We need an SMT pick and place machine: it takes small electronic parts from tape feeders and sets them on pasted circuit boards. The first customer is a public electricity utility that builds its own meter boards in several workshops and buys by tender. Contract assemblers will take the rest, 300 machines a year in all. The tender is pass or fail on each figure, and the utility's own technicians do the upkeep, so one person must be able to swap whatever picks up the parts.

It should place 15,000 parts an hour within 0.1 mm, checking each part on the way. Parts go up to 16 mm square, 5 mm high and 2 g, and must never be pressed with more than 6 N. Boards run from 60 x 60 to 400 x 400 mm, 0.5 to 4 mm thick, with only 3 mm free along two edges and parts up to 20 mm underneath. It stands in a line to IPC-SMEMA-9851 with belts at 900 to 950 mm. It may take 1.3 m of line and 2.75 m across, without feeder tables, and weigh 2.5 t.

The workshops keep their feeder tables, one docking from each aisle. A table needs a guide channel 558 mm wide. It has 15 places at 33.5 mm pitch with three tape tracks each, and parts are picked about 600 mm in from the aisle face. Empty tape, some of it 1 mm paper, has to be chopped and led out. There is 400 V three-phase, of which we may draw 2 kW, and air at 5.5 bar or more. Opening any guard must stop the drives, and nobody should be able to reach moving machinery while it runs.

# The design

**What the brief comes down to**

- Tape tracks: 45 tracks at 33.5/3 mm put the outer ones 491 mm apart. That, not the 400 mm board, sets the travel along the line.
- Rate: pick line to board's middle is about 0.55 m. At 2.5 m/s and 30 m/s² a run takes 0.30 s, so a round trip costs 0.61 s.
- Grip: 2 g at 30 m/s² needs only 0.06 N sideways. Precision and time are the problem, not force.

**1. Two gantries, twelve parts a trip**

With one part a trip, travel alone holds two gantries to 2 x 3600/0.61 = 11,800 parts an hour. With twelve parts a trip, one gantry has (2.88 - 0.61)/24 = 0.095 s for each pick or place, yet a 100 mm move at 30 m/s² takes 0.115 s. Two gantries have (5.76 - 0.61)/24 = 0.215 s each. So I take two gantries with twelve nozzles each; one picks while the other places.

**2. Both gantries cantilever from one beam**

A second beam like the first, with blocks and carriage, needs 174.5 + 40 + 20 = 235 mm. Only 48 mm of that is free between the arm's tip and the left cover, so the machine would grow from 1,178 to about 1,365 mm, over the 1,300 allowed. One beam on the outlet side leaves the bays open from above. The price is a 772 mm arm, so stiffness decides its shape.

The beam is a 150 x 300 x 16 mm hollow section with a 24.5 mm rail plate. It stands on two 200 mm square pillars in a base of 20 mm S235 plate. The plates form closed boxes without cores, and only the datum faces are ground after welding.

**3. Y: linear motors on a shared track**

A ball screw with 20 mm lead would turn at 7,500 rpm for 2.5 m/s, far too fast for a 2 m screw. Instead one row of ten magnet plates serves a coil on each carriage.

- A gantry with its head is estimated at 33.5 kg; 1,000 N peak gives 30 m/s². Rated force is 400 N.
- Each carriage has four size 25 blocks, 216 mm apart along the rails. The head alone loads them with 7.5 kg x 30 m/s² x 700 mm / 216 mm = 0.7 kN.
- At full speed a gantry carries 105 J; the end buffers are rated for 150 J.
- Nozzle travel is 1,070 mm. The pick line, the far edge of the board, and the board camera 145 mm behind the nozzle take 542 + 230 + 145 = 917 mm.

**4. X: motor at the root, belt to the head**

The 2.8 kg servo stays off the moving head. Its 24-tooth, 5 mm pulley moves 120 mm a turn, so 5.7 N m peak gives 298 N, or 40 m/s² on an estimated 7.5 kg. Travel is 495 mm against the 491 needed at the front; the rear needs more. Both axes read optical scales, so belt stretch doesn't enter the position.

The arms are A356, sand cast hollow: 140 mm deep at the root, 64 at the tip. At 300 of each hand a year, patterns pay off and give a hollow, tapered box in one piece.

**5. The head: a star, not a row**

Twelve nozzles in a row need twelve Z motors and twelve turning motors. Eleven more of each add 11 x (120 + 38) g = 1.7 kg to a 7.5 kg head. In a star, one drive serves the lowest nozzle and one station turns parts. A camera above sees each part as it passes, without a detour.

- *Stroke:* 16 mm, of which 1 is for board warp. A 5 mm part passes over placed 5 mm parts with at least 4 mm to spare.
- *Z drive:* 0.15 N m on a 7.64 mm radius gives 19.6 N. It moves about 0.12 kg, so 15 mm takes some 20 ms before motor inertia. A spring lifts the slider if power fails.
- *Touchdown:* each sleeve gives 1.5 mm against a spring of 2.4 to 5 N.
- *Guides:* honed bores with 0.008 and 0.010 mm of play. At full stroke the tip strays an estimated 0.03 mm.
- *Grip:* the 5 mm nozzle at 0.8 bar holds 19.6 mm² x 0.08 N/mm² = 1.6 N.

The head hangs on two dowels and three M4 screws, and the star motor has its own plug.

**6. Holding boards by 3 mm**

Belts, lips and clamp strips all stay within 3 mm of the edge. The front rail is fixed; the other moves on two linked lead screws, from 50 to 460 mm. A 40 mm cylinder at 5.2 bar gives 650 N. The table and its posts, 14 kg, take 140 N, which leaves about 500 N to clamp the board. Support pins stand 60 mm high, clear of parts underneath.

**7. Chopping 45 tapes with little force**

A 1 mm paper tape takes about 200 N. A parallel blade would need 45 x 200 N = 9 kN; two 40 mm cylinders give 1.3 kN. They advance one after the other, so the blade closes like shears and never cuts more than two tapes' width at once.

**8. Guards, power, cables**

A welded tube frame carries two hoods, each held open at 45° by a gas strut; sheet-steel covers close the rest. Struts leak, so each hood also needs a catch that holds it open. Hood switches, door switches and stop buttons brake the drives, then open two contactors in series. Supply units hang in the front cabinet, amplifiers in the rear. Eight leads and tubes run to each gantry in an energy chain; four go on to the head in a second chain.

**How the pieces are made**

- Covers, racks, ducts: laser-cut sheet, bent where needed; this suits 300 sets without press tools.
- Base and beam: laser-cut plate and hollow section, welded, then ground.
- Arms and foot blocks: sand cast, with 1.5° draft and cored hollows.
- Nozzles (7,200 a year): moulded in PA6-GF30. Head covers: moulded ABS.
- Segments and sleeves (7,200 each): turned, hardened, ground.
- Jaws and roller guides: milled, case hardened, ground on the flanks.
- Bought: guides, motors, scales, cameras, cylinders, air valves, power supplies, amplifiers, hinges.

**Order of assembly**

1. Weld and grind the base; fit the feet.
2. Fit lift table, conveyor and cutters.
3. Bolt on the beam; fit rails, scale and magnets.
4. Fit racks, then run on the carriages; add arms, X drives and head mounts.
5. Hang the bench-built heads.
6. Add cover frame, panels, consoles and hoods; test the stop circuit, then calibrate.

For service, raise a hood, unplug the head's leads and air tube, and undo its three screws. Nozzles pull off by hand.

**Check against the brief**

- 15,000 parts an hour: to be tested; the budget is 0.215 s a stop. Motor heating at that pace has to be worked out.
- 0.1 mm: to be tested. Plain sliding guides use about 0.03 of it and will wear.
- Checking each part: to be tested. The camera's field is 24 mm square, but it looks through a 22 mm hole, and a 16 mm part is 22.6 mm across its corners. Hole and lens tube must grow; the room beside the Z motor has to be worked out.
- Part size and 2 g: met. Corners swing at 88 mm inside a bridge at 94; both axes together pull 2 g x 50 m/s² = 0.1 N, which at a friction of 0.2 takes 0.5 N of the 1.6 N grip. Only four of twelve nozzles have the 5 mm bore.
- 6 N: 5 N from the spring, but past the sleeve's 1.5 mm the drive can press with 19.6 N. The touch sensor must stop it sooner; its delay has to be worked out. Impact to be tested.
- Boards up to 400 x 400, 3 mm edges, 20 mm underneath: met. Rails open to 460 mm, and the inlet leaves 918.4 - 892 = 26.4 mm below the boards.
- 0.5 to 4 mm thick: the lips, 6.6 mm above the belts, and the lift, using 33.1 of its 40 mm, allow it. How far a thin, wide board sags has to be worked out.
- 60 mm boards: to be tested. Rails begin 4 mm inside the inlet face but end 26 mm inside the outlet face, so the next conveyor must reach in. Rails and belts must grow 26 - 4 = 22 mm there, and the filler panel make room.
- Belt height: missed by 0.4 mm at the low end. It runs from 900.4 to 954 mm; below that the left feet's spindles meet the side wall. The spindles must be 2 mm shorter, which gives 898.4 to 952 mm.
- IPC-SMEMA-9851: missed so far. The conveyor controller has the signals, but there is no socket for them on the outside. Inlet and outlet each need one.
- Size: met, 1,178 + 34 = 1,212 mm of line over the feet once the left cover has moved out, and 2,474 mm across, over monitor and buttons.
- 2.5 t: estimated at 2,192 kg; to be weighed.
- Feeder tables: the 558 mm channel is met (578 - 2 x 10), and at the front all 45 tracks are in reach, the outermost by only 0.6 mm. Missed at the rear: the front scale marks the places 17.25 mm off the channel's middle, so the same table turned round has four tracks up to 2 x 17.25 - 0.6 = 34 mm beyond the X travel. Rear X travel must reach 34 mm further left; the longer arm and rail have to be worked out. The left cover, its uprights and the conveyor's inlet end must move out as far, as the turning motor clears the uprights by only 9 mm now. The rear scale is 15 mm off, so the places must first be measured on a table.
- Empty tape: missed for two tracks in each bay, which lie up to 13 mm beyond the cutter's 500 mm opening. Blades, duct, the bed's chip opening and the waste slide must be over 2 x (250 + 13 + 4) = 534 mm wide, half a tape included; the blade guides need a new place, and the bed's seats must make room. Cutting force is to be tested.
- 2 kW: to be tested; the transformer is 3 kVA.
- Air at 5.5 bar: to be tested; the regulator needs to hold 5.2 bar at full flow.
- Opening a guard stops the drives: by design; to be tested.
- No reach to moving parts: missed at the inlet, 470 x 42 mm, and at the outlet, 606 x 179 mm, unless the neighbouring conveyors are guarded. Each opening needs a tunnel over the neighbour's conveyor, supplied by us and wired into the stop circuit; its length has to be worked out to ISO 13857. Missed too in a bay without its table, where the heads can come within 0.3 m of the aisle face: each bay needs a switch for the docked table in the stop circuit. The centre cover's open grip slot, 105 x 30 mm, must be closed.
- One-person head swap: to be tested.

Still open: the base isn't stress relieved, so its flatness needs watching; if it moves, it must be relieved before grinding. A head that runs away past its X limit switch can touch an upright or a cabinet lid before its buffer stops it, 2 + 17 = 19 mm past the range. Uprights, lids or stops must move until it can't.

None of the changes called for above is in the model below yet, and I won't release it without all of them.

design.py (build123d, millimetres) builds the pieces and their assembly, and ends with product, the parts list, where each made piece names the folder of its shop programs. Part 1 of 8:

FILE: design.py
"""Two-gantry SMT placer with two 12-nozzle revolver heads. X runs with the board, Y between the feeder bays, Z up."""

import math
from functools import cache
from typing import NamedTuple

from build123d import *


X, Y, Z = Vector(1, 0, 0), Vector(0, 1, 0), Vector(0, 0, 1)
CUT = Mode.SUBTRACT
BOTH = (-1, 1)

# ---------------------------------------------------------------- threads and screws
PITCH = {2: 0.4, 2.5: 0.45, 3: 0.5, 4: 0.7, 5: 0.8, 6: 1, 8: 1.25, 10: 1.5, 12: 1.75}  # ISO 261, coarse
CLEARANCE = {2: 2.4, 2.5: 2.9, 3: 3.4, 4: 4.5, 5: 5.5, 6: 6.6, 8: 9, 10: 11, 12: 13.5}  # ISO 273, medium
COUNTERBORE = {2: 4.4, 2.5: 5.5, 3: 6.5, 4: 8.5, 5: 10.5, 6: 11.5, 8: 15, 10: 18, 12: 20.5}
CAP, BUTTON, GRUB, SUNK = "ISO4762", "ISO7380", "ISO4026", "ISO10642"
SCREW_HEADS = {  # across, high, key
    CAP: {2: (3.8, 2, 1.5), 2.5: (4.5, 2.5, 2), 3: (5.5, 3, 2.5), 4: (7, 4, 3), 5: (8.5, 5, 4), 6: (10, 6, 5), 8: (13, 8, 6), 10: (16, 10, 8), 12: (18, 12, 10)},
    BUTTON: {3: (5.7, 1.65, 2), 4: (7.6, 2.2, 2.5), 5: (9.5, 2.75, 3), 6: (10.5, 3.3, 4)},
    GRUB: {2: (2, 0, 0.9), 3: (3, 0, 1.5), 4: (4, 0, 2), 5: (5, 0, 2.5)},
    SUNK: {6: (13.44, 0, 4)},
}
LEAD_IN = 0.5  # chamfer at the mouths of seats and the ends of shafts
K5 = 0.005  # by which a small shaft is over its bearing's bore


class Fix(NamedTuple):
    """A set of like screws: size, the way they are driven, the thickness they clamp, and where their heads bear."""

    d: float
    length: float
    way: Vector
    grip: float
    seats: list
    norm: str = CAP


def across(fix):
    """The same screws at the other end of the machine."""
    return fix._replace(way=Vector(fix.way.X, -fix.way.Y, fix.way.Z), seats=[(x, -y, z) for x, y, z in fix.seats])


def row(first, last, count):
    return [first + (last - first) * k / (count - 1) for k in range(count)]


def polar(radius, angle):
    return radius * math.cos(math.radians(angle)), radius * math.sin(math.radians(angle))


# ---------------------------------------------------------------- features, used inside a BuildPart
def corner_arc(before, corner, after):
    """Start, middle and end of the arc that rounds a corner (u, v, radius)."""
    a, b, c = (Vector(*p[:2]) for p in (before, corner, after))
    back, on = (a - b).normalized(), (c - b).normalized()
    half = math.radians(back.get_angle(on)) / 2
    reach = corner[2] / math.tan(half)
    return b + back * reach, b + (back + on).normalized() * (corner[2] / math.sin(half) - corner[2]), b + on * reach


def outline(points):
    """A flat face through corners (u, v), or (u, v, radius) where they are rounded."""
    corners = [corner_arc(points[k - 1], p, points[(k + 1) % len(points)]) if len(p) > 2 and p[2] else (Vector(*p[:2]),) for k, p in enumerate(points)]
    edges = []
    for here, following in zip(corners, corners[1:] + corners[:1]):
        if len(here) == 3:
            edges.append(Edge.make_three_point_arc(*here))
        if (following[0] - here[-1]).length > 1e-6:
            edges.append(Edge.make_line(here[-1], following[0]))
    return Face(Wire(edges))


def rect(u0, u1, v0, v1, radius=0):
    return [(u0, v0, radius), (u1, v0, radius), (u1, v1, radius), (u0, v1, radius)]


def even(half):
    """An outline that is symmetric about u = 0, from its one half."""
    return [*half, *[(-p[0], *p[1:]) for p in reversed(half)]]


def prism(axis, span, *outlines, mode=Mode.ADD, taper=0):
    """Sketches on (y, z), (x, z) or (x, y), extruded along the axis from span[0] to span[1]."""
    way, plane = {"x": (X, Plane.YZ), "y": (Y, Plane.XZ), "z": (Z, Plane.XY)}[axis]
    faces = [Pos(way * span[0]) * (plane * outline(points)) for points in outlines]
    way = way * math.copysign(1, span[1] - span[0])
    extrude([face if face.normal_at().dot(way) > 0 else -face for face in faces], amount=abs(span[1] - span[0]), taper=taper, mode=mode)


def block(xs, ys, zs, mode=Mode.ADD):
    prism("z", zs, rect(*xs, *ys), mode=mode)


def aimed(at, way, x_dir=None):
    """The place at a point whose Z axis points along way."""
    return Location(Plane(origin=at, x_dir=x_dir, z_dir=way))


def rods(points, way, d, length, mode=Mode.ADD):
    with Locations(*[aimed(p, way) for p in points]):
        Cylinder(d / 2, length, align=(Align.CENTER, Align.CENTER, Align.MIN), mode=mode)


def bores(points, way, d, length):
    rods(points, way, d, length, CUT)


def seats(points, way, d, length):
    """Reamed or bored seats with a lead-in."""
    bores(points, way, d, length)
    with Locations(*[aimed(p, way) for p in points]):
        Cone(d / 2 + LEAD_IN, d / 2, LEAD_IN, align=(Align.CENTER, Align.CENTER, Align.MIN), mode=CUT)


def turned(profile, at=(0, 0, 0), way=Z, mode=Mode.ADD):
    """A half section of corners (diameter, height), revolved; a third number is that corner's chamfer."""
    corners, points = [Vector(p[0] / 2, p[1]) for p in profile], []
    for k, (corner, p) in enumerate(zip(corners, profile)):
        neighbours = (corners[k - 1], corners[(k + 1) % len(corners)])
        points += [corner + (n - corner).normalized() * p[2] for n in neighbours] if len(p) > 2 else [corner]
    revolve(aimed(at, way) * (Plane.XZ * outline([(p.X, p.Y) for p in points])), Axis(at, way), mode=mode)


def groove(outside, bottom, at, wide):
    """The corners of a square groove in a turned profile."""
    return [(outside, at - wide / 2), (bottom, at - wide / 2), (bottom, at + wide / 2), (outside, at + wide / 2)]


def folded(axis, span, line, thickness, radius=None):
    """Sheet bent along a line of corners; the metal lies to the line's left. A third number is that bend's inner radius."""
    points = [Vector(*p[:2]) for p in line]
    normals = [Z.cross(b - a).normalized() for a, b in zip(points, points[1:])]
    face, back = [], []
    for k, point in enumerate(points):
        before, after = normals[max(k - 1, 0)], normals[min(k, len(normals) - 1)]
        behind = point + (before + after) * (thickness / (1 + before.dot(after)))
        inner = line[k][2] if len(line[k]) > 2 else radius or thickness
        turn = before.cross(after).Z
        radii = (0, 0) if abs(turn) < 1e-9 else (inner + thickness, inner) if turn > 0 else (inner, inner + thickness)
        face.append((point.X, point.Y, radii[0]))
        back.append((behind.X, behind.Y, radii[1]))
    prism(axis, span, face + back[::-1])


def clear(*fixes, sink=0):
    """Clearance holes for screws, counterbored from sink before their seats."""
    for fix in fixes:
        bores(fix.seats, fix.way, CLEARANCE[fix.d], fix.grip)
        if sink:
            bores(fix.seats, -fix.way, COUNTERBORE[fix.d], sink)


def tap(*fixes, through=0):
    """Tapped holes for screws: through a wall of that thickness, or blind with the core drilled deeper."""
    for fix in fixes:
        mouths, pitch = [Vector(p) + fix.way * fix.grip for p in fix.seats], PITCH[fix.d]
        deep = through or fix.length - fix.grip + 2 * pitch
        bores(mouths, fix.way, fix.d, deep)
        if not through:
            bores(mouths, fix.way, round(fix.d - pitch, 1), deep + 2 * pitch)


# ---------------------------------------------------------------- the list of pieces
PIECES = {}
S235, DC01, STAINLESS, ALLOY = "mild steel S235", "steel DC01", "stainless steel 304", "aluminium 6061-T6"
LIGHT, DARK, BLACK, BASE_GREY = "#d3d6d8 paint", "#5c6066 paint", "#17191b paint", "#aeb6bc paint"


def piece(name, **entry):
    def listed(make):
        PIECES[name] = {key: value for key, value in entry.items() if value}
        make = cache(make)
        make.name = name
        return make

    return listed


def made(name, material, finish, **more):
    return piece(name, folder=name.lower().replace(" ", "_"), material=material, finish=finish, **more)


def bought(name, sold_as, finish=None, grams=None, material=None, **more):
    return piece(name, bought=sold_as, finish=finish, grams=grams, material=material, **more)


def thread(d, start, end, male=False, pitch=None):
    return {"male": male, "d": d, "pitch": pitch or PITCH[d], "from": list(start), "to": list(end)}


def tapped(*fixes, through=0):
    """The threads that a bought unit offers to these screws."""
    return [thread(f.d, Vector(p) + f.way * f.grip, Vector(p) + f.way * (f.grip + through if through else f.length + 2 * PITCH[f.d])) for f in fixes for p in f.seats]


def mirrored(part):
    with BuildPart() as other:
        mirror(part, about=Plane.XZ)
    return other.part


@cache
def screw(norm, d, length):
    """The function that makes a socket screw of this standard and size."""
    head, high, key = SCREW_HEADS[norm][d]

    @bought({CAP: "Cap", BUTTON: "Button", GRUB: "Set", SUNK: "Countersunk"}[norm] + f" screw M{d}x{length}", f"{norm} M{d}x{length}")
    def make_screw():
        top = {CAP: [(head, 0), (head, high, d / 12)], BUTTON: [(head, 0), (head, 0.15 * high), (0.8 * head, 0.65 * high), (0.5 * head, high)], GRUB: [], SUNK: [(head, 0)]}[norm]
        with BuildPart() as part:
            turned([(0, -length), (d, -length, d / 10), (d, (d - head) / 2 if norm == SUNK else 0), *top, (0, high)])
            with BuildSketch(Plane.XY.offset(high)):
                RegularPolygon(key / 2, 6, major_radius=False)
            extrude(amount=-0.45 * d, mode=CUT)
        return part.part

    return make_screw


def nut(flats, high, d):
    with BuildSketch() as hexagon:
        RegularPolygon(flats / 2, 6, major_radius=False)
        Circle(d / 2, mode=CUT)
    extrude(hexagon.sketch, amount=high)


@cache
def lock_nut(d):
    flats, hexagon, collar, high = {4: (7, 3.2, 6.6, 5), 5: (8, 4.7, 7.5, 6.2)}[d]

    @bought(f"Lock nut M{d}", f"ISO10511 M{d}")
    def make_nut():
        with BuildPart() as part:
            nut(flats, hexagon, d)
            turned([(d, hexagon), (collar, hexagon), (collar, high, 0.5), (d, high)])
        return part.part

    return make_nut


CLINCH_HOLE = 5.4


@bought("Clinch nut", "CLINCH M4")
def make_clinch_nut():
    with BuildPart() as part:
        turned([(4, -0.9), (CLINCH_HOLE, -0.9), (CLINCH_HOLE, 0), (7.9, 0), (7.9, 2), (4, 2)])
    return part.part


def behind(fix, sheet=0):
    """The places of the nuts for a set of screws; sheet: what holds a clinch nut."""
    return [aimed(Vector(p) + fix.way * (fix.grip + sheet), fix.way) for p in fix.seats]


def clinch_holes(fix):
    bores([spot.position for spot in behind(fix)], fix.way, CLINCH_HOLE, SKIN)


@cache
def dowel(d, length):
    @bought(f"Dowel {d}x{length}", f"ISO2338 {d}x{length}")
    def make_dowel():
        with BuildPart() as part:
            turned([(0, 0), (d, 0, d / 10), (d, length, d / 10), (0, length)])
        return part.part

    return make_dowel


@cache
def bearing(number, bore, outside, width, ring=""):
    """A ball bearing, whole or its "inner" or "outer" ring."""
    split = bore + 0.32 * (outside - bore)

    @bought(f"Bearing {number} {ring}".strip(), f"BEARING {number}")
    def make_bearing():
        small, large = {"": (bore, outside), "inner": (bore, split), "outer": (split + 0.1, outside)}[ring]
        with BuildPart() as part:
            turned([(small, 0), (large, 0), (large, width), (small, width)])
        return part.part

    return make_bearing


# ================================================================ sizes of the machine
END = 1142.5  # half the width across the bays
LEFT, RIGHT = -572, 570
BELLY, ROOF = 195, 1475
BAY_LEFT, BAY_RIGHT = -470, 108
BAY_X = (BAY_LEFT + BAY_RIGHT) / 2
BAY_BACK = 380
MIDDLE = 310  # half the width of the conveyor section
CONSOLE_Y = 1000  # where the consoles begin
POST_Y = 1055  # where the bay posts begin
SKIN, PLATE, GROUND = 2, 20, 19.5  # a datum plate is ground to this after welding
FLOOR = BELLY + PLATE
FLOOR_END = 1115
DECK, WALL_TOP = 768, 930
DECK_UNDER = DECK - GROUND
BOARD_Z = 925  # top face of the clamped board; the belts lie 6.6 lower, and the feet set them to the line's height
INSIDE_L, INSIDE_R = LEFT + SKIN, RIGHT - SKIN
HEM_Z = BELLY + PLATE / 2  # the panels' lowest screws

# Feet
FEET = [(528, -650), (-492, -585)]
FOOT_BLOCK, FOOT_OFFSET = (100, 240, 73), -8
FOOT_WINDOW = (166, 143, 180)  # long, from, to
FOOT_DISC, FOOT_NECK, FOOT_THREAD, FOOT_PITCH = 144, 45, 36, 2
FOOT_NUT = (55, 18)  # across flats, high
FOOT_SOLE, FOOT_PAD, FOOT_RIM, FOOT_BELL = 6, 12, 36, 60  # heights
FOOT_SPIGOT, FOOT_TOP, FOOT_DROP = 24, 197, 20  # the feet set the belts from 900 to 954
FOOT_UNDER = BELLY - FOOT_BLOCK[2]
FOOT_SHOULDER = FOOT_UNDER - FOOT_NUT[1] - FOOT_DROP
FOOT_FIX = Fix(12, 75, Z, FOOT_BLOCK[2] - 14, [(x, s * 102, FOOT_UNDER + 14) for x in (-42, -14) for s in BOTH])
FEET_FIX = FOOT_FIX._replace(seats=[(x + a, y + b, z) for x, y in FEET for a, b, z in FOOT_FIX.seats])

# Pillars and Y beam
PILLAR, PILLAR_WALL, PILLAR_X = 200, 16, 410
PILLAR_Y = -BAY_BACK - PILLAR / 2
BEAM_END, BEAM_FACE, RAIL_PLATE = 1060, 310, 24.5
BEAM_Z = (1090, 1390)
BEAM_DEEP, BEAM_WALL = 150, 16
BEAM_BACK = BEAM_FACE + RAIL_PLATE + BEAM_DEEP
CAP_X, CAP_LONG = (BEAM_FACE - 15, 530), 290
CAP_TOP = BEAM_Z[0] - GROUND
BEAM_FIX = Fix(12, 35, Z, GROUND, [(x, PILLAR_Y + s * 125, CAP_TOP - GROUND) for x in (330, 500) for s in BOTH])
BEAM_DOWELS = [(415, PILLAR_Y + s * 125, CAP_TOP) for s in BOTH]

# Cover frame
TUBE, TUBE_WALL, SHOE, SHOE_LONG, HINGE_PAD = 30, 5, 8, 90, 10
FRAME_TOP = ROOF - SKIN - HINGE_PAD
FRAME_X = (BAY_RIGHT + SKIN + TUBE / 2, INSIDE_R - TUBE / 2)
FRAME_Y = -CONSOLE_Y - TUBE / 2
LEFT_POST, LEFT_POST_TOP = 50, 1320
SHOE_FIX = Fix(8, 20, -Z, SHOE, [(0, y, FLOOR + SHOE) for y in (-48, -68)])
SHOES = [Pos(FRAME_X[0], FRAME_Y), Pos(FRAME_X[1], FRAME_Y)]
LEFT_SHOE_FIX = Fix(8, 20, -Z, SHOE, [(INSIDE_L + TUBE / 2, -MIDDLE + s * 45, FLOOR + SHOE) for s in BOTH])

# Consoles
DOOR_X, DOOR_TOP, DOOR_GAP = (231, 543), 890, 2.5
PIVOT = (531, -END + 11.5)
LUG, KEEPER = 5, 12
LOCK = ((DOOR_X[0] + DOOR_X[1]) / 2, -END, 850)
STOP_BUTTON, START_BUTTON, BUTTON_HOLE = (194, -END, 1273), (338, -END, 1273), 22.3  # IEC 60947-5-1, 22 mm
CONSOLE_X = (BAY_RIGHT + RIGHT) / 2
SLOT, SLOT_Z, SLOT_APART = (74, 8), 1193, 162
CONSOLE_RIGHT_FIX = Fix(5, 10, -X, SKIN, [(RIGHT, FRAME_Y, z) for z in (278, 587, 892)], BUTTON)
CONSOLE_LEFT_FIX = Fix(5, 10, X, SKIN, [(BAY_RIGHT, FRAME_Y, z) for z in (300, 700, 1000)], BUTTON)
CONSOLE_HEM_FIX = Fix(5, 10, -X, SKIN, [(RIGHT, 10 - FLOOR_END, HEM_Z)], BUTTON)
MONITOR, MONITOR_AT = (374, 40, 322), (350, -1290, 1499)  # size; middle of its face
SCREEN, SCREEN_RISE = (306, 234), 9
ARM_SHEET, ARM_FOOT = 5, (1365, 1440)
MONITOR_BACK = MONITOR_AT[1] + MONITOR[1]
VESA_FIX = Fix(4, 12, -Y, ARM_SHEET, [(MONITOR_AT[0] + a * 50, MONITOR_BACK + ARM_SHEET, MONITOR_AT[2] + b * 50) for a in BOTH for b in BOTH])  # VESA 100
MONITOR_ARM_FIX = Fix(5, 8, -Y, SKIN, [(MONITOR_AT[0] + s * 45, SKIN - END, z) for s in BOTH for z in (1386, 1428)], BUTTON)
TRAY_X, TRAY_Z, TRAY_DEEP, TRAY_SLOPE, BRACKET = 343, 1121, 156, 21, 3
KEYBOARD, KEY_PITCH = (370, 136, 12), 19
TRAY_PLANE = Location((TRAY_X, -END, TRAY_Z), (TRAY_SLOPE, 0, 0))
TRAY_FIX = Fix(5, 12, -Y, SKIN + BRACKET, [(x, SKIN - END, TRAY_Z - 19) for x in row(TRAY_X - 150, TRAY_X + 150, 4)], BUTTON)
KEYBOARD_FIX = Fix(4, 10, Z, BRACKET, [(s * 120, -100, -BRACKET) for s in BOTH], BUTTON)  # on the tray's plane
KEYBOARD_LEAD_HOLE, MONITOR_LEAD_HOLE = (345, -END, 1052), (300, -END, 1345)
LID_Z, LID_STEP = 1004, 186  # lids and shelves close the cabinets below this height; beside the bays they step down for the heads
SHELF_WAY, SHELF_HOLE = (300, -1088, LID_Z), 40
MAIN_SWITCH = aimed((172, -END, 850), -Y, Z)  # on the rear console
MAIN_SWITCH_BODY, MAIN_SWITCH_PLATE = (64, 70), 3  # square, deep
MAIN_SWITCH_FIX = Fix(4, 12, -Z, MAIN_SWITCH_PLATE + SKIN, [(a * 24, b * 24, MAIN_SWITCH_PLATE) for a in BOTH for b in BOTH], BUTTON)

# Right-hand wall
PANEL_TOP, ROOF_FLANGE = 1437, 32
OPENING, OPENING_Z = 303, (883, 1062)
CENTRE_PANEL, CENTRE_PROUD, CENTRE_BOTTOM = 400, 18, 222
FLAP_X, FLAP_GRIP = 554, (105, 1095, 1125)
REVEAL_X = 528
HATCH_Y, HATCH_Z = (-735, -535), (220, 256)
PANEL_HEM_FIX = Fix(5, 10, -X, SKIN, [(RIGHT, y, HEM_Z) for y in (-916, -666, -455)], BUTTON)
SILL_FIX = Fix(5, 10, -X, SKIN, [(RIGHT, s * 215, HEM_Z) for s in BOTH], BUTTON)
HATCH_FIX = Fix(4, 8, -X, SKIN, [(RIGHT, y, HATCH_Z[0] + 9) for y in (HATCH_Y[0] + 10, HATCH_Y[1] - 10)], BUTTON)
PANEL_EDGE_FIX = Fix(5, 10, -Y, SKIN, [(FRAME_X[1] - 2, SKIN - CONSOLE_Y, z) for z in (1040, 1350)], BUTTON)
FLAP_FIX = Fix(4, 6, -Y, SKIN, [(REVEAL_X + 10, SKIN - MIDDLE, z) for z in (1100, 1390)], BUTTON)
CENTRE_FIX = Fix(4, 6, X, SKIN, [(INSIDE_R, 15 - CENTRE_PANEL, z) for z in (300, 650, 1020)], BUTTON)
FILLER_FIX = Fix(5, 10, -Z, SKIN, [(545, s * 275, DECK + SKIN) for s in BOTH], BUTTON)
ROOF_Y = -(CONSOLE_Y + MIDDLE) / 2
ROOF_FIX = Fix(5, 10, -X, SKIN, [(RIGHT, ROOF_Y + s * 330, ROOF - 23) for s in BOTH], BUTTON)

# Left-hand wall and bay post
HOOD_SEAM, SEAL = 1071, 4
WINDOW_Y = -1082
RECESS_X, RECESS_Z, POCKET_TOP, POST_NOTCH = -553, (435, 845), 540, (996, 1026)
POCKET_Y, POCKET_LEAN = 16 - END, 14
NOTCH_Y, NOTCH_PAD = (10 - END, WINDOW_Y - 14), 3
NOTCH_FIX = Fix(4, 6, -X, NOTCH_PAD, [(BAY_LEFT - SKIN + NOTCH_PAD, 20 - END, sum(POST_NOTCH) / 2)], BUTTON)
INLET, INLET_Z, INLET_GUARD_X = 235, (892, 934), -450  # half its width; it passes parts of 25 below and 6 above a board
LEFT_HEM_FIX = Fix(5, 10, X, SKIN, [(LEFT, y, HEM_Z) for y in (-1000, -720, -440)], BUTTON)
LEFT_EDGE_FIX = Fix(5, 10, X, SKIN, [(LEFT, -MIDDLE - 13, z) for z in (300, 650, 1000)], BUTTON)
LEFT_CENTRE_FIX = Fix(5, 10, X, SKIN, [(LEFT, 13 - MIDDLE, z) for z in (300, 650, 1040)], BUTTON)
TUNNEL_WALL_FIX = Fix(5, 10, X, SKIN, [(LEFT, 13 - MIDDLE, z) for z in (1100, 1290)], BUTTON)
TUNNEL_TOP_FIX = Fix(5, 10, -Z, SKIN, [(x, -250, FRAME_TOP + SKIN) for x in FRAME_X], BUTTON)
TUNNEL_PANE, PANE = (260, 1105, 1305), 4
TUNNEL_PANE_FIX = Fix(4, 8, X, PANE, [(LEFT - PANE, y, z) for y in (-245, 0, 245) for z in (1117, 1293)], BUTTON)
LINK_SOCKET = (-510, WINDOW_Y, 791)
LINK_SOCKET_FIX = Fix(4, 8, Y, 4, [(LINK_SOCKET[0], WINDOW_Y - 4, LINK_SOCKET[2] + s * 41) for s in BOTH], BUTTON)
WALL_SOCKET, WALL_SOCKET_SIZE = (BAY_LEFT, -1001, 587), (78, 104)
WALL_SOCKET_FIX = Fix(4, 10, -X, 3, [(BAY_LEFT + 3, WALL_SOCKET[1], WALL_SOCKET[2] + s * 46) for s in BOTH], BUTTON)

# Hoods
HOOD_EDGE, HOOD_EAVE, HOOD_KNEE, HOOD_RADIUS = 102, 1362, -255, 1800
BAND, BAND_EAVE, BAND_KNEE, BAND_RADIUS = 32, 1366, -205, 1650
HOOD_LOW, HOOD_END = HOOD_SEAM + SEAL, -MIDDLE - 2
STRIP_Z, APRON_LOW = (951, 1083), 931
FEEDER_PLACES, FEEDER_PITCH, FEEDER_FIRST, FEEDER_STRIP = 15, 33.5, -415, (-439, 92)
HINGE = (105, ROOF + 6)
HINGE_Y = [ROOF_Y + s * 250 for s in BOTH]
HINGE_LEAF = (38, 80, 4)
HINGE_FIX = Fix(6, 12, -Z, HINGE_LEAF[2] + SKIN, [(FRAME_X[0] + 2, y + s * 25, ROOF + HINGE_LEAF[2]) for y in HINGE_Y for s in BOTH], BUTTON)
HOOD_FIX = HINGE_FIX._replace(seats=[(2 * HINGE[0] - x, y, z) for x, y, z in HINGE_FIX.seats])
HOOD_STRIP = 6
HOOD_OPEN = 45
STRUT_Y, STRUT_FOOT, STRUT_HEAD, STRUT_LUG = -984, (-20, 1395), (-400, 1370), 10  # the weight holds the hood shut, the strut holds it open

# Bay fittings, on the front left wall
GUIDE_Y, GUIDE_Z, GUIDE_THICK = (-1136, -646), (225, 255), 10
GUIDE_FIX = Fix(5, 12, -X, 5, [(BAY_LEFT + 5, y, sum(GUIDE_Z) / 2) for y in (FRAME_Y, -850, -685)], BUTTON)
GUIDE_NOSE_FIX = Fix(4, 10, -X, 5, [(BAY_LEFT + 5, y, sum(GUIDE_Z) / 2) for y in (-1114, -1076)], BUTTON)
LEDGE_Y, LEDGE_Z, LEDGE_WIDE = (-1000, -620), (785, 810), 45
LEDGE_FIX = Fix(8, 50, -X, 36, [(BAY_LEFT + 36, y, sum(LEDGE_Z) / 2) for y in (-965, -810, -655)])
LEDGE_PINS = [(BAY_LEFT + 30, sum(LEDGE_Y) / 2 + s * 85, LEDGE_Z[0]) for s in BOTH]
TABLE_STOP, TABLE_STOP_Y, TABLE_STOP_Z = 38, (-942, -902), (747, 772)
TABLE_STOP_FIX = Fix(5, 50, -X, TABLE_STOP, [(BAY_LEFT + TABLE_STOP, sum(TABLE_STOP_Y) / 2 + s * 10, sum(TABLE_STOP_Z) / 2) for s in BOTH])
WALL_HOLES, WALL_EYE = [(BAY_LEFT, y, 280) for y in (-1031, -906)], (BAY_LEFT, -670, 870)
DOCK = (BAY_LEFT, -640, 738)
DOCK_FIX = Fix(6, 55, -X, 44, [(BAY_LEFT + 44, DOCK[1], DOCK[2] + s * 22) for s in BOTH])

# ================================================================ sizes of the gantries
class Guide(NamedTuple):
    """A ball rail of ISO 12090: the rail, its holes, and its block."""

    name: str
    rail: tuple  # wide, high
    pitch: float
    hole: tuple  # screw, hole, counterbore, its depth
    block: tuple  # long, wide, top, underside
    holes: tuple  # screw, depth, apart along, apart across
    grams: tuple  # a metre of rail, a block


GUIDE_25 = Guide("25", (23, 22), 60, (6, 7, 11, 9), (84, 48, 40, 5.5), (6, 8, 35, 35), (3210, 510))
GUIDE_15 = Guide("15", (15, 15), 60, (4, 4.5, 7.5, 5.3), (61.4, 34, 28, 4.3), (4, 5, 26, 26), (1450, 180))
GUIDE_9 = Guide("miniature 9", (9, 6.5), 20, (3, 3.5, 6, 3.5), (28.9, 20, 10, 2), (3, 3, 10, 15), (380, 16))


def at_places(fix, places):
    """The screws of a unit, for each place that the unit has."""
    return fix._replace(way=Plane(places[0]).from_local_coords(fix.way) - places[0].position, seats=[tuple((place * Pos(p)).position) for place in places for p in fix.seats])


def rail_fix(guide, long, length):
    d, _, _, sink = guide.hole
    count = int((long - 10) // guide.pitch) + 1
    return Fix(d, length, -Z, guide.rail[1] - sink, [((k - (count - 1) / 2) * guide.pitch, 0, guide.rail[1] - sink) for k in range(count)])


def block_fix(guide, length, grip):
    d, _, along, apart = guide.holes
    return Fix(d, length, -Z, grip, [(a * along / 2, b * apart / 2, guide.block[2] + grip) for a in BOTH for b in BOTH])


# Y axis. A gantry's datum lies on the floor, 40 behind its arm's face; its head faces the middle of the machine.
Y_RANGE, Y_POSE = (-800, 270), (-660, -160)  # of the front gantry, and of the rear one mirrored
Y_RAIL_LONG, Y_RAIL_Z = 2060, (1122, 1358)
Y_RAILS = [aimed((BEAM_FACE, 0, z), -X, Y) for z in Y_RAIL_Z]
Y_RAIL_FIX = at_places(rail_fix(GUIDE_25, Y_RAIL_LONG, 25), Y_RAILS)
Y_RAIL_PINS = [(BEAM_FACE, y, Y_RAIL_Z[0] - GUIDE_25.rail[0] / 2 - 3) for y in row(-990, 990, 7)]  # the lower rail is pushed against them
Y_BLOCKS = [Pos(0, s * 108) * rail for rail in Y_RAILS for s in BOTH]
CARRIAGE, CARRIAGE_HALF, CARRIAGE_Z = 20, 150, (1080, 1385)
CARRIAGE_BACK = BEAM_FACE - GUIDE_25.block[2]
CARRIAGE_FACE = CARRIAGE_BACK - CARRIAGE
Y_BLOCK_FIX = at_places(block_fix(GUIDE_25, 20, 13), Y_BLOCKS)
MAGNET_Z, MAGNET_PLATE, MAGNET_HIGH, AIR_GAP, POLE_PITCH = 1245, (192, 130, 8), 5, 1, 16
MAGNET_PLACES = [aimed((BEAM_FACE, y, MAGNET_Z), -X, Y) for y in row(-4.5 * MAGNET_PLATE[0], 4.5 * MAGNET_PLATE[0], 10)]  # they leave room to run the blocks on before the coil meets them
MAGNET_FIX = Fix(5, 16, -Z, MAGNET_PLATE[2], [(a * 48, b * 58, MAGNET_PLATE[2]) for a in BOTH for b in BOTH])
COIL, COIL_LEAD = (260, 106), 105
COIL_FIX = Fix(6, 25, X, 13, [(CARRIAGE_BACK - 13, y, MAGNET_Z + s * 30) for y in (-100, 0, 100) for s in BOTH])
Y_SCALE_Z, SCALE, READER, READER_GAP = 1163, (10, 0.3), (36, 16), 0.8
Y_READER_FIX = Fix(4, 20, X, 13, [(CARRIAGE_BACK - 13, s * 11, Y_SCALE_Z) for s in BOTH])
LIMIT_MAGNET, LIMIT_ABOVE = (6, 4.5, 3, 7), 12  # across, high, stud, its length; they lie so far above a scale, and just past the ends of the range
Y_LIMITS = [aimed((BEAM_FACE, s * (3 - Y_RANGE[0]), Y_SCALE_Z + LIMIT_ABOVE), -X) for s in BOTH]
Y_BUFFER, X_BUFFER, SMALL_BUFFER = (40, 50, 8, 10), (30, 25, 6, 12), (15, 15, 4, 8)  # across, long, stud, its length
BUFFER_X, BUFFER_PLATE = CARRIAGE_FACE + CARRIAGE / 2, (40, 12, 68)
BUFFER_PLATES = [Location(), Pos(0, 0, 2 * MAGNET_Z) * Rot(180, 0, 0)]
BUFFER_PLATE_FIX = Fix(6, 25, -Y, BUFFER_PLATE[1], [(BUFFER_X, CARRIAGE_HALF + BUFFER_PLATE[1], MAGNET_Z + s * 26) for s in BOTH])
Y_STOP = (CARRIAGE_FACE - 15, 45 - BEAM_END)  # front edge, face. A gantry's 100 J are taken in 35 mm with 8 kN, which loads two screws with 11 kN
Y_STOP_FIX = Fix(8, 90, X, BEAM_FACE - Y_STOP[0], [(Y_STOP[0], y, MAGNET_Z + s * 32) for y in (9 - BEAM_END, Y_STOP[1] - 9) for s in BOTH])
TRAY_SPAN, TRAY_LIP, TRAY_FLOOR = (BEAM_FACE + 8, 524), 20, BEAM_Z[1] + SKIN
CABLE_TRAY_FIX = Fix(6, 12, -Z, SKIN, [(420, s * y, TRAY_FLOOR) for y in (200, 1035) for s in BOTH], BUTTON)
Y_CHAIN, Y_CHAIN_X, Y_CHAIN_Y, Y_CHAIN_STRAIGHT = 32, (503, 343), (-300, -82), 680  # the energy chain lies on its side: its section; its ends on the beam and on the gantry; its length without the bight, which reaches to the other gantry at its stop
Y_CHAIN_END, OUTRIGGER_TOP = 40, TRAY_FLOOR + 1 + Y_CHAIN + BRACKET
Y_CHAIN_ENDS = [Pos(Y_CHAIN_X[0], Y_CHAIN_Y[0], TRAY_FLOOR + Y_CHAIN / 2), Pos(Y_CHAIN_X[1], Y_CHAIN_Y[1] + Y_CHAIN_END, TRAY_FLOOR + 1 + Y_CHAIN / 2) * Rot(180, 0, 0)]
Y_CHAIN_FIX = Fix(5, 12, -Z, BRACKET + SKIN, [(-51, y, BRACKET - Y_CHAIN / 2) for y in (10, 30)])
OUTRIGGER_CHAIN_FIX = Fix(5, 16, -Z, 2 * BRACKET, [(x, y, OUTRIGGER_TOP) for x, y, _ in at_places(Y_CHAIN_FIX, Y_CHAIN_ENDS[1:]).seats], BUTTON)
OUTRIGGER_Y = Y_CHAIN_Y[1] + Y_CHAIN_END / 2
OUTRIGGER_FIX = Fix(5, 12, X, BRACKET, [(CARRIAGE_FACE - BRACKET, OUTRIGGER_Y + s * 18, 1360) for s in BOTH])

# Arm
ARM_FACE, ARM_Z, ARM_HIGH, ARM_TIP = 40, 1140, 110, -522
ARM_BACK, ARM_WALL, ARM_FACE_WALL, DRAFT = (-100, -24), 7, 10, 1.5  # the back at root and tip
ARM_TOP = ARM_Z + ARM_HIGH / 2
ROOT, ROOT_Y = 20, (-148, 92)
ROOT_FIX = Fix(8, 35, X, ROOT - 3, [(CARRIAGE_FACE - ROOT + 3, y, ARM_Z + s * 35) for y in (-138, 72) for s in BOTH])
ROOT_DOWELS = [(CARRIAGE_FACE, y, ARM_Z + 23) for y in (-118, 55)]
ARM_RIBS, ARM_WINDOWS = (-20, -270), (105, -145)

# X axis
X_RANGE, X_POSE = (-410, 85), (-140, -220)
X_RAIL_LONG, X_MIDDLE = 680, -160
X_RAILS = [aimed((X_MIDDLE, ARM_FACE, ARM_Z + s * 35), Y, X) for s in BOTH]
X_RAIL_FIX = at_places(rail_fix(GUIDE_15, X_RAIL_LONG, 20), X_RAILS)
X_RAIL_PINS = [(X_MIDDLE + x, ARM_FACE, ARM_Z - 35 - GUIDE_15.rail[0] / 2 - 2) for x in (-270, 30, 270)]
X_LIMITS = [aimed((x + s * 2, ARM_FACE, ARM_Z + LIMIT_ABOVE), Y) for x, s in zip(X_RANGE, BOTH)]
MOUNT, MOUNT_HALF = 12, 66
X_STOPS = [Pos(x + s * (MOUNT_HALF + 2 + X_BUFFER[1]), 0, ARM_Z) * Rot(0, 90 + 90 * s, 0) for x, s in zip(X_RANGE, BOTH)]  # a head's 22 J are taken in 17 mm with 4 kN
X_STOP_POST, X_STOP_FOOT, X_STOP_HALF, X_BUFFER_Y = 14, (40, 12), 17, ARM_FACE + 36
X_STOP_FIX = Fix(5, 20, -Y, X_STOP_FOOT[1], [(x, ARM_FACE + X_STOP_FOOT[1], s * 10) for x in (14, 32) for s in BOTH])
X_BELT_Z, X_BELT_WIDE, X_TEETH, X_PITCH = ARM_TOP + 19, 15, 24, 5
X_PULLEY_Y, X_PULLEY_X = 47.6, (205, -505)
X_MOTOR_Z, X_MOTOR_FLANGE, X_MOTOR_PILOT = ARM_TOP + 50, 80, 70
X_MOTOR_FIX = Fix(5, 16, -Z, 8, [(X_PULLEY_X[0] + a * 31.8, X_PULLEY_Y + b * 31.8, X_MOTOR_Z + 8) for a in BOTH for b in BOTH])
X_BRACKET_FIX = Fix(6, 55, -Z, 43, [(x, y, ARM_TOP + 43) for x in (176, 215) for y in (-42, -12)])
TENSIONER = 8
TENSIONER_FIX = Fix(5, 16, -Z, TENSIONER, [(x, y, ARM_TOP + TENSIONER) for x in (-502, -472) for y in (4, 20)])
X_TRAY_X, X_TRAY_HALF, X_TRAY_LIP = (-453, 74), 24, 14
X_TRAY_FIX = Fix(4, 8, -Z, SKIN, [(X_TRAY_X[0] + 6, 0, ARM_TOP + SKIN)], BUTTON)
X_CHAIN, X_CHAIN_RADIUS, X_CHAIN_STRAIGHT, X_CHAIN_END = (40, 18), 60, 462, 24  # the energy chain on the arm: wide and high; its bight; its length without that; its brackets
X_CHAIN_START = Pos(36, 0, ARM_TOP + SKIN + X_CHAIN[1] / 2)
X_CHAIN_FIX = Fix(4, 10, -Z, 2 * SKIN, [(X_CHAIN_END + 7, s * 10, SKIN - X_CHAIN[1] / 2) for s in BOTH], BUTTON)
TRAILING = {"star motor": 7, "head power": 8, "head signals": 7, "air": 6, "X motor": 8, "X encoder": 6, "Y coil": 8, "Y reader": 4}  # the first four go on to the head
LANE, COMB, COMB_HIGH, BEAM_LANE, BEAM_COMB_Y, ARM_COMB_X = 9, 15, 20, 505, -155, 90
BEAM_COMB_FIX = Fix(5, 30, -Z, COMB_HIGH + SKIN, [(x, BEAM_COMB_Y, TRAY_FLOOR + COMB_HIGH) for x in (402, 420)])
ARM_COMB_FIX = Fix(4, 25, -Z, COMB_HIGH, [(ARM_COMB_X, s * 22.5, ARM_TOP + COMB_HIGH) for s in BOTH])

# ================================================================ sizes of a head
# Its datum lies where the star's axis meets the plane of the nozzles; +Y points to the front cover.
Z_STROKE, OVERTRAVEL, TIP = 16, 1, 82  # a bare nozzle reaches 1 below the board's face, for warp
STAR_Z = BOARD_Z + Z_STROKE - OVERTRAVEL + TIP
BACK_PLATE = (-32, -22)
HEAD_Y = ARM_FACE + GUIDE_15.block[2] + MOUNT - BACK_PLATE[0]
MOUNT_Y = (BACK_PLATE[0] - MOUNT, BACK_PLATE[0])
ARM_LEVEL, BELT_LEVEL, MOUNT_TOP = ARM_Z - STAR_Z, X_BELT_Z - STAR_Z, 306
X_BLOCKS = [aimed((a * 40, ARM_FACE - HEAD_Y, ARM_LEVEL + b * 35), Y, X) for a in BOTH for b in BOTH]
X_BLOCK_FIX = at_places(block_fix(GUIDE_15, 12, 7.5), X_BLOCKS)
X_READER_FIX = Fix(4, 14, -Y, 7.5, [(s * 11, MOUNT_Y[0] + 7.5, ARM_LEVEL) for s in BOTH])
BELT_CLAMP_FIX = Fix(4, 16, -Y, 7.5, [(a * 18, MOUNT_Y[0] + 7.5, BELT_LEVEL + b * 12.5) for a in BOTH for b in BOTH])
READER_LEAD = ARM_LEVEL + 35
BOARD_CAMERA, CAMERA_BAR, CAMERA_BAR_Z = (-20, -145), (-50, -35), (26, 56)  # it hangs under the arm, behind the star's motor; both cameras reach all corners of every board
BOARD_CAMERA_FIX = Fix(4, 20, X, CAMERA_BAR[1] - CAMERA_BAR[0], [(CAMERA_BAR[0], BOARD_CAMERA[1], z) for z in (32, 50)])
CAMERA_BAR_FIX = Fix(5, 20, -Y, 6.5, [(sum(CAMERA_BAR) / 2, MOUNT_Y[0] + 6.5, z) for z in (33, 49)])
HEAD_FIX = Fix(4, 20, -Y, 10, [(x, BACK_PLATE[1], z) for x, z in ((-59, 82), (59, 82), (-59, 120))])
HEAD_DOWELS = [(-59, MOUNT_Y[1], 108), (59, MOUNT_Y[1], 118)]
STAR_PLUG = (40, MOUNT_Y[1], 210)
STAR_PLUG_FIX = Fix(3, 10, -Y, 3, [(STAR_PLUG[0] + s * 11, STAR_PLUG[1] + 3, STAR_PLUG[2]) for s in BOTH])
PCB, PCB_THICK, PCB_HOLES, STANDOFF = (120, 76), 1.6, (112, 68), 16
PCB_PLACES = [aimed((0, MOUNT_Y[1] + STANDOFF + k * (STANDOFF + PCB_THICK), 262), Y, -X) for k in range(3)]
PCB_FIX = Fix(3, 6, -Z, PCB_THICK, [(a * PCB_HOLES[0] / 2, b * PCB_HOLES[1] / 2, PCB_THICK) for a in BOTH for b in BOTH])
SOCKETS = {"head power": (-28, -22), "head signals": (8, -22), "X reader": (0, -31), "bus": (0, PCB[1] / 2)}  # places on the boards; the first three behind
SOCKETS |= {name: (-PCB[0] / 2, y) for name, y in zip(("star Hall sensors", "star encoder", "turning motor", "swivel drive"), row(-22.5, 22.5, 4))}
SOCKETS |= {name: (PCB[0] / 2, y) for name, y in zip(("board camera", "reject valve", "place valve"), row(-22.5, 7.5, 3))}
SOCKETS |= {name: (x, -PCB[1] / 2) for name, x in (("Z motor", 40), ("component camera", 0), ("vacuum generator", -14), ("Z sensor", -27), ("sleeve reader", -39), ("touch sensor", 0))}
SOCKETS |= {"cutter supply": (40, 25), "cutter valves": (-35, 30), "left cylinder": (-47, 18), "right cylinder": (-47, 2)}
STUD_FIX = Fix(3, 6, -Z, 0, [(x, y, -STANDOFF) for x, y, _ in PCB_FIX.seats])  # the standoffs' own studs
CABLE_ARM_FIX = Fix(4, 10, Y, SKIN, [(s * 18, MOUNT_Y[0] - SKIN, 290) for s in BOTH])
CABLE_ARM_Z = X_CHAIN_START.position.Z + 2 * X_CHAIN_RADIUS + X_CHAIN[1] / 2 - STAR_Z
X_CHAIN_HEAD, CABLE_ARM_HALF = 4, 42  # the chain ends so far toward the arm's root, and follows the head into both buffers
X_CHAIN_ENDS = [Pos(0, -HEAD_Y, CABLE_ARM_Z - X_CHAIN[1] / 2) * Rot(180, 0, turn) * Pos(X_CHAIN_HEAD, 0) for turn in (0, 180)]  # on the front head, and on the rear one
HEAD_CHAIN_FIXES = [at_places(X_CHAIN_FIX._replace(length=12), [end]) for end in X_CHAIN_ENDS]

# Star and segments: heights are radii from the star's axis
NOZZLES, STAR_FLAT, STAR_Y = 12, 58, (-19, 7)
SEGMENT, SEGMENT_R, SLEEVE, ROLLER_R, PORT_R = 8, (21, 59), 5, 25, 40
GUIDE_PLAY, SLEEVE_PLAY, SPOOL_PLAY, PIN_SLOT = 0.008, 0.01, 0.02, 3.02  # the guides are ground and honed in pairs: at full stroke a nozzle's tip strays 0.03 and turns 0.08 degrees
SEGMENT_OUTSIDE, SEGMENT_FLAT, SEGMENT_CHANNEL, GRINDING, HONING = SEGMENT - GUIDE_PLAY, 3.5, (PORT_R - Z_STROKE, PORT_R + 1), 0.1, 0.025
SPRING_R, SLEEVE_GIVE, VENT_R, KEEPER_PIN = (29, 36), 1.5, 30.5, (2.4, 0, 54)  # the sleeve gives against its spring when the part touches down
SLEEVE_SPRING = (0.5, 4.4, 6.25, 8.4)  # wire, across, coils, free length: 2.4 to 5 N
DISC, DISC_R, GLASS = 24, (62, 64), 0.6
STAR_BORE, STAR_WEB, SLOT_DEEP, PORT = 20, (-5, -2), 4.5, 1.5
GALLERY, SEAL_RAMP = (20.8, 4), 20  # across, wide; degrees, ISO 3601-2: the shaft's O-rings pass mouth and vacuum holes unsqueezed
SLEEVE_BORE, SPIGOT, SPIGOT_R, RING_GROOVE = 2.5, 6, (67, 72), 1.5
VALVE_Y, VALVE_BORE, VALVE_STROKE = -13, 4.2, 3
VALVE_MOUTH, VALVE_SPAN = 4.8, (34, 48.8)  # the ring goes through the mouth unsqueezed; the span of the reamed bore
VALVE_LAND, VALVE_NECK, VALVE_RING = (40.8, 42.6), 46, 47.6  # with the land outside the port the nozzle has vacuum; with it inside, the blast hole
BLAST_R, BLAST_HOLE, JET, JET_GAP, BLAST_DUCT = 42.4, 1.2, 4, 0.05, 26
FINGER, FINGER_R, FINGER_PLAY, FINGER_TIP = 2, 54, 0.3, -14.2  # at rest it touches no plunger, open or shut
FINGER_THROW = VALVE_STROKE + FINGER_PLAY
STATIONS = [Rot(0, 180 - k * 360 / NOZZLES, 0) for k in range(NOZZLES)]  # the first points down
TURN_STATION, REJECT_STATION = 3, 10
BLAST_PORTS = [STATIONS[k] * aimed((-BLAST_DUCT, sum(BACK_PLATE) / 2, BLAST_R), -X) for k in (0, REJECT_STATION)]
STAR_FIX = Fix(3, 8, -Y, 3, [(x, STAR_WEB[1], z) for x, z in (polar(5.5, a) for a in (90, 210, 330))])
STAR_DOWEL = Vector(polar(6, 30)[0], STAR_WEB[1], polar(6, 30)[1])
SHAFT_PLUG = Fix(5, 5, -Y, 0, [(0, STAR_WEB[0], 0)], GRUB)  # set in sealant
ROLLER, ROLLER_Y, ROLLER_PLAY = ("683", 3, 7, 3), 8.2, 0.15
TRACK = [2 * ROLLER_R + s * (ROLLER[2] + 2 * ROLLER_PLAY) for s in BOTH]  # diameters of the flanks that the rollers run between

# Star motor: heights run back from the plane of the nozzles
STAR_BEARING, STAR_BEARINGS_AT, WAVE = ("6804", 20, 32, 7), (34, 77), (31.6, 26.4, 0.5, 1.6)  # the wave washer: across, bore, sheet, fitted height
STATOR, STATOR_AT, HOUSING, HOUSING_END, CAP_END, COVER_END = (70, 51, 18), 50, 84, 80, 88, 110
HOUSING_FIX = Fix(4, 14, -Y, 5.5, [(x, BACK_PLATE[0] + 5.5, z) for x, z in (polar(28, 45 + 90 * k) for k in range(4))])
MOTOR_CAP_FIX = Fix(3, 20, Y, 11, [(x, -CAP_END - 3, z) for x, z in (polar(38.5, 45 + 90 * k) for k in range(4))])
STAR_READER_FIX = Fix(2, 8, Y, 4, [(s * 15, -CAP_END - 4, 18) for s in BOTH])
COVER_PILOT, ENCODER_NOTCH = (60, 56, 2), (5, 6)  # across, bore, high; wide, deep

# Front housing and Z drive
FRONT_PLATE, HEAD_HALF, BRIDGE_Z = (16, 26), 52, (94, 140)

FRONT_FIX = Fix(4, 55, -Y, FRONT_PLATE[1] - BACK_PLATE[1], [(x, FRONT_PLATE[1], z) for x, z in ((-43, 133), (43, 133), (41, 102))])
FRONT_DOWELS = [(24, BACK_PLATE[1], z) for z in (103, 131)]
GUIDE_RING, GUIDE_FACE, GUIDE_FLOOR, JAW_WIDE, JAW_Z = 80, 7.5, 12, 10, (-33, -17)
ARC_GUIDE_FIX = Fix(3, 12, Y, 5, [(x, FRONT_PLATE[0] - 5, z) for x, z in ((-12, -4), (12, -4), (0, 12))])
GUIDE_RING_FIX = ARC_GUIDE_FIX._replace(seats=[(x, FRONT_PLATE[0] - 5, z) for x, z in (polar(34.5, 45 + 90 * k) for k in range(4))])
Z_RAIL, Z_RAIL_LONG = aimed((0, FRONT_PLATE[1], 50), Y, Z), 80
Z_RAIL_FIX = at_places(rail_fix(GUIDE_9, Z_RAIL_LONG, 8), [Z_RAIL])
Z_BLOCK = Pos(0, 0, 12) * Z_RAIL
Z_BLOCK_FIX = at_places(block_fix(GUIDE_9, 6, 3.5), [Z_BLOCK])
SLIDER_Y = (FRONT_PLATE[1] + GUIDE_9.block[2], 42)
JAW_PLAY, JAW_CLEAR = 0.04, 0.4  # to each of the slider's cheeks; to each end of the rollers' track
JAW_FIX = Fix(3, 12, -Y, 6, [(0, SLIDER_Y[1], z) for z in (-21, -29)])
SLIDER_RIB, SLIDER_HALF = 3, 8
TOUCH_FIX = Fix(2, 6, Z, 3, [(0, y, JAW_Z[0] - 3) for y in (18.5, 23)])
TOUCH_LEAD = (3.5, 29, JAW_Z[0] - 1.5)
ANCHOR, ANCHOR_OUT, ANCHOR_Z = 3, 13, (-10, 38)  # across its groove; from its seat to the groove; on the slider and on the housing
ANCHOR_FIXES = [Fix(3, 5, -X, 0, [(6, FRONT_PLATE[1] + ANCHOR_OUT, ANCHOR_Z[0])]), Fix(3, 5, -Y, 0, [(6 + ANCHOR_OUT, FRONT_PLATE[1], ANCHOR_Z[1])])]
Z_SPRING = (0.45, 6, 32, 21)  # wire, across, coils, free length: 1.8 to 3 N lift the 1.2 N of slider and segment when the power fails
Z_TEETH, Z_PITCH, Z_BELT_LONG, Z_BELT_WIDE, Z_BELT_Y = 16, 3, 201, 8, 37  # AT3
Z_MOTOR = (-30, 112)
Z_IDLER = (Z_MOTOR[0], Z_MOTOR[1] - (Z_BELT_LONG - Z_TEETH * Z_PITCH) / 2)
Z_MOTOR_FACE, Z_MOTOR_SEAT = FRONT_PLATE[1] - 4, 10  # the seat centres the motor's pilot
Z_LEAD_SLOT = (6, 11)  # wide, deep
Z_MOTOR_FIX = Fix(2.5, 8, -Y, 4, [(Z_MOTOR[0] + s * 9.5, FRONT_PLATE[1], Z_MOTOR[1]) for s in BOTH])
Z_SENSOR_Z, Z_SENSOR_EYE = (57.5, 81.5), 5  # its eye lies at its top, and sees the slider's upper end only while the jaws are up
Z_SENSOR_FIX = Fix(2.5, 10, -Y, 5, [(20, FRONT_PLATE[1] + 5, z) for z in (62, 71)])
Z_SENSOR_LEAD = (20, FRONT_PLATE[1], 88)
Z_CLAMP, Z_CLAMP_Z, Z_CLAMP_Y = 4, (68.5, 80.5), (Z_BELT_Y - 8.5, Z_BELT_Y + 8.5)
Z_STOP = (9, FRONT_PLATE[1], Z_CLAMP_Z[1] + 2)  # a pin of 4; against it the jaws lie in the arc guide's track
CAMERA_FIX = Fix(4, 12, -Z, 5, [(s * 33, 2, BRIDGE_Z[1] + 5) for s in BOTH])
GENERATOR_FIX = Fix(4, 35, -X, 28, [(HEAD_HALF + 28, y, 112) for y in (-11, 14)])
COVER_FRONT, COVER_WALL = 50, 2
COVER_FIX = Fix(3, 6, -Y, COVER_WALL, [(x, FRONT_PLATE[1] + COVER_WALL, z) for x, z in ((-36, 4), (36, 4), (36, 80), (-18, -42), (18, -42))])
VALVE_DRIVE_FIX = Fix(3, 25, Y, 18, [(s * 9, BACK_PLATE[0] - 18, 48.5) for s in BOTH])  # at a station

# Turning station: places are (y, z)
TYRE, TYRE_CORD, WHEEL_X = 12, 2, sum(DISC_R) / 2
WHEEL = (-DISC / 2 - TYRE / 2 - TYRE_CORD + 0.3, 0)  # the tyre is pressed 0.3: 2.4 N, eight times what the sleeve's drag asks
DP_TEETH, DP_PITCH, DP_BELT_LONG, DP_BELT_WIDE, DP_BELT_X = 16, 2, 90, 2.5, 68.5  # T2
DP_MOTOR = (WHEEL[0] - (DP_BELT_LONG - DP_TEETH * DP_PITCH) / 2, 0)
SWIVEL, ROCKER_X, SWIVEL_OUT = (-42, -26), (75, 85), 5
SWIVEL_FIX = Fix(3, 25, Y, 20, [(x, BACK_PLATE[0] - 20, SWIVEL[1]) for x in (50, 60)])
DP_MOTOR_FIX = Fix(2, 10, X, 7.5, [(ROCKER_X[1] - 7.5, DP_MOTOR[0], s * 5.5) for s in BOTH])
ROCKER_SET = Fix(3, 6, Z, 0, [(sum(ROCKER_X) / 2, SWIVEL[0], SWIVEL[1] - 7.5)], GRUB)
DP_PULLEY_SET = Fix(2, 2.5, -X, 0, [(4, 0, 3.6)], GRUB)
SLEEVE_READER_FIX = Fix(2.5, 14, -Y, 10, [(70, FRONT_PLATE[1], s * 5) for s in BOTH])

# ================================================================ sizes of the conveyor
# A rail's datum lies on the floor under its inner face; it is drawn as the front rail.
FIXED_EDGE, WIDTH_RANGE, WIDTH_POSE = -230, (50, 460), 230
RAIL_X, RAIL_THICK, RAIL_LOW, LEG_X, LEG = (INSIDE_L + 2, 562), 10, 868, (-415, 170), 64  # they begin at the inlet, for the gap between tracks of IPC-SMEMA-9851
RAIL_SHOE, LIP, LIP_OVER = 8, 2, 3  # lips, belts and clamp strips keep to the 3 at a board's edges; inside them there is room for parts of 25 underneath
RAIL_LEAD, RAIL_LEAD_ANGLE = 3, 30  # lead-in of IPC-SMEMA-9851
SHOE_Z = DECK + GUIDE_15.block[2]
BOARD, BOARD_RISE, BOARD_STOP = (300, WIDTH_POSE - 0.5, 1.6), 5, 65  # the board in work
BOARD_X = BOARD_STOP - BOARD[0] / 2
LIFT_STROKE, LIFT = 40, 32  # the cylinder's stroke, and what this board takes of it
LIFT_RANGE = (-LIFT, BOARD[2] - 0.3)  # up to where the thinnest board is clamped
BELT_TOP, FLAT_BELT, BELT_WHEEL, BELT_WHEEL_X = BOARD_Z - BOARD[2] - BOARD_RISE, (1.8, 1), 30, (-550, 544)
BELT_WHEEL_Z = BELT_TOP - FLAT_BELT[1] - BELT_WHEEL / 2
BELT_MOTOR_FIX = Fix(3, 10, -Y, 6, [(BELT_WHEEL_X[0] + x, 6 - RAIL_THICK, BELT_WHEEL_Z + z) for x, z in (polar(14, 45 + 90 * k) for k in range(4))])
BELT_GEARHEAD, BELT_MOTOR_DROP = (36, 38), 84  # across, long; the motor hangs under its gearhead, inside the left uprights
BELT_HUB, WHEEL_GAP = (14, 7), 0.1  # the drive wheel's hub lies in the rail
BELT_WHEEL_SET = Fix(3, 4, Z, 0, [(BELT_WHEEL_X[0], -4, BELT_WHEEL_Z - BELT_HUB[0] / 2)], GRUB)
BED, CLAMP_SHEET, CLAMP_PLAY, CLAMP_DROP = 2, 0.8, 0.05, 5.4  # the clamp strips come to hang on their screws before the table is down
BED_FIX = Fix(3, 12, Y, RAIL_THICK, [(x, -RAIL_THICK, BELT_TOP - 9) for x in row(-495, 495, 5)])
CLAMP_FIX = Fix(3, 8, -Y, BED, [(X_MIDDLE + s * 170, BED, RAIL_LOW + 12) for s in BOTH])
LIP_FIX = Fix(3, 8, -Z, LIP, [(x, -RAIL_THICK / 2, BOARD_Z + LIP) for x in (-480, *row(-380, 90, 8), 295, 500)], BUTTON)
BOARD_SENSORS, BOARD_SENSOR_Z = [Pos(x, 0) for x in (BOARD_STOP, -480, 500)], (870, 883)  # at the placing position, the inlet and the outlet
BOARD_SENSOR_FIX = Fix(3, 16, Y, RAIL_THICK, [(s * 8, -RAIL_THICK, BOARD_SENSOR_Z[0] + 6) for s in BOTH])
LEGS = [Pos(x, -RAIL_THICK / 2) for x in LEG_X]
LEG_FIX = Fix(5, 16, Z, RAIL_SHOE, [(s * 24, 0, SHOE_Z) for s in BOTH])
WIDTH_BLOCK = aimed((0, 0, DECK), Z, Y)
WIDTH_BLOCK_FIX = at_places(block_fix(GUIDE_15, 12, RAIL_SHOE), [WIDTH_BLOCK])
STOOL_FIX = WIDTH_BLOCK_FIX._replace(length=45, grip=RAIL_SHOE + GUIDE_15.block[2])
WIDTH_RAIL_LONG = 500
WIDTH_RAILS = [aimed((x, 35, DECK), Z, Y) for x in LEG_X]
WIDTH_RAIL_FIX = at_places(rail_fix(GUIDE_15, WIDTH_RAIL_LONG, 20), WIDTH_RAILS)
WIDTH_RAIL_PINS = [(LEG_X[0] - GUIDE_15.rail[0] / 2 - 2, y, DECK) for y in (-175, 245)]
WIDTH_SWITCH = (LEG_X[1] + 36, FIXED_EDGE + WIDTH_RANGE[1] + 20)  # under the moving rail's shoe at the widest setting
WIDTH_SWITCH_FIX = Fix(3, 30, -Z, SHOE_Z - DECK - 6, [(WIDTH_SWITCH[0] + x, WIDTH_SWITCH[1], SHOE_Z - 6) for x in (2, 11)])
SCREW_Z, SCREW_LEAD, SCREW_BEARING = 842, 3, ("608", 8, 22, 7)
NUT_FIX = Fix(4, 14, Y, 5, [(s * 17, -RAIL_THICK / 2 - 5, SCREW_Z) for s in BOTH])
POST_FACE, LINK_BELT_Y, STEPPER_FACE = 290, 313, 345
POST_FIX = Fix(5, 25, -Z, 15, [(s * 40, RAIL_THICK / 2, DECK + 15) for s in BOTH])
SCREW_POSTS, STEPPER_POST = [Pos(x, POST_FACE) for x in LEG_X], Pos(LEG_X[1], STEPPER_FACE - RAIL_THICK)
STEPPER_FIX = Fix(4, 12, -Y, 5, [(a * 23.57, RAIL_THICK + 5, SCREW_Z + b * 23.57) for a in BOTH for b in BOTH])  # NEMA 23
TABLE, TABLE_TOP = (440, 470, 8), BOARD_Z - BOARD[2] - 60
TABLE_UNDER = TABLE_TOP - TABLE[2]
TABLE_POSTS = [Pos(X_MIDDLE + a * 185, b * 160) for a in BOTH for b in BOTH]
TABLE_MIDDLE = Pos(X_MIDDLE, 0)
TABLE_FIX = Fix(6, 16, -Z, TABLE[2], [(0, 0, TABLE_TOP)], SUNK)  # flush: the clamp strips pass over them
BUSH_FIX = Fix(4, 14, -Z, 6, [(s * 19, 0, DECK + 6) for s in BOTH])
CYLINDER, CYLINDER_HOLES, CYLINDER_LONG, ROD_OUT, CYLINDER_PORT = 54.5, 38, 45, 7, 8.2  # ISO 21287, bore 40; its length without the stroke
LIFT_CYLINDER = CYLINDER_LONG + LIFT_STROKE
LIFT_BASE = DECK_UNDER - LIFT_CYLINDER  # it hangs under the deck
LIFT_FIX = Fix(5, 100, Z, LIFT_CYLINDER, [(a * CYLINDER_HOLES / 2, b * CYLINDER_HOLES / 2, LIFT_BASE) for a in BOTH for b in BOTH])
SUPPORT_PINS = [Pos(BOARD_X + a * 75, y, TABLE_TOP) for a in BOTH for y in (-155, -75)]

# ================================================================ sizes of a tape cutter
# Its datum lies on the floor under the middle of the bays; it is drawn in the front bay.
# The cylinders advance one after the other, so that the blade closes like shears; its second half is raked back,
# so that at most two tapes are cut at once: 200 N cut a paper tape of 1 mm.
BED_Z, BED_Y, BED_HALF, CUT_STROKE = (700, 712), (-610, -382), 287, 40
CUTTER_CYLINDER = CYLINDER_LONG + CUT_STROKE
SEAT_FIX = Fix(8, 25, -Z, BED_Z[1] - BED_Z[0], [(s * 274, y, BED_Z[1]) for s in BOTH for y in (-590, -404)])
BLADE, BLADE_GAP, FIXED_BLADE_Y, MOVING_BLADE_Y = 5.6, 0.1, (-424, -390), (-512, -449)  # they open for pockets 25 deep
BLADE_Z = BED_Z[1] + BLADE + BLADE_GAP
BLADE_HALF, BLADE_RAKE = 266, 2.5
FIXED_BLADE_FIX = Fix(6, 16, -Z, BLADE, [(x, -398, BED_Z[1] + BLADE) for x in row(-220, 220, 5)])
BLADE_GUIDE_Y = -470
BLADE_GUIDE_FIX = Fix(5, 30, -Z, 20, [(279, BLADE_GUIDE_Y + s * 30, BED_Z[1] + 20) for s in BOTH])
SPINE, SPINE_Y, CUT_AXIS_Z = (20, 30), -474, 740
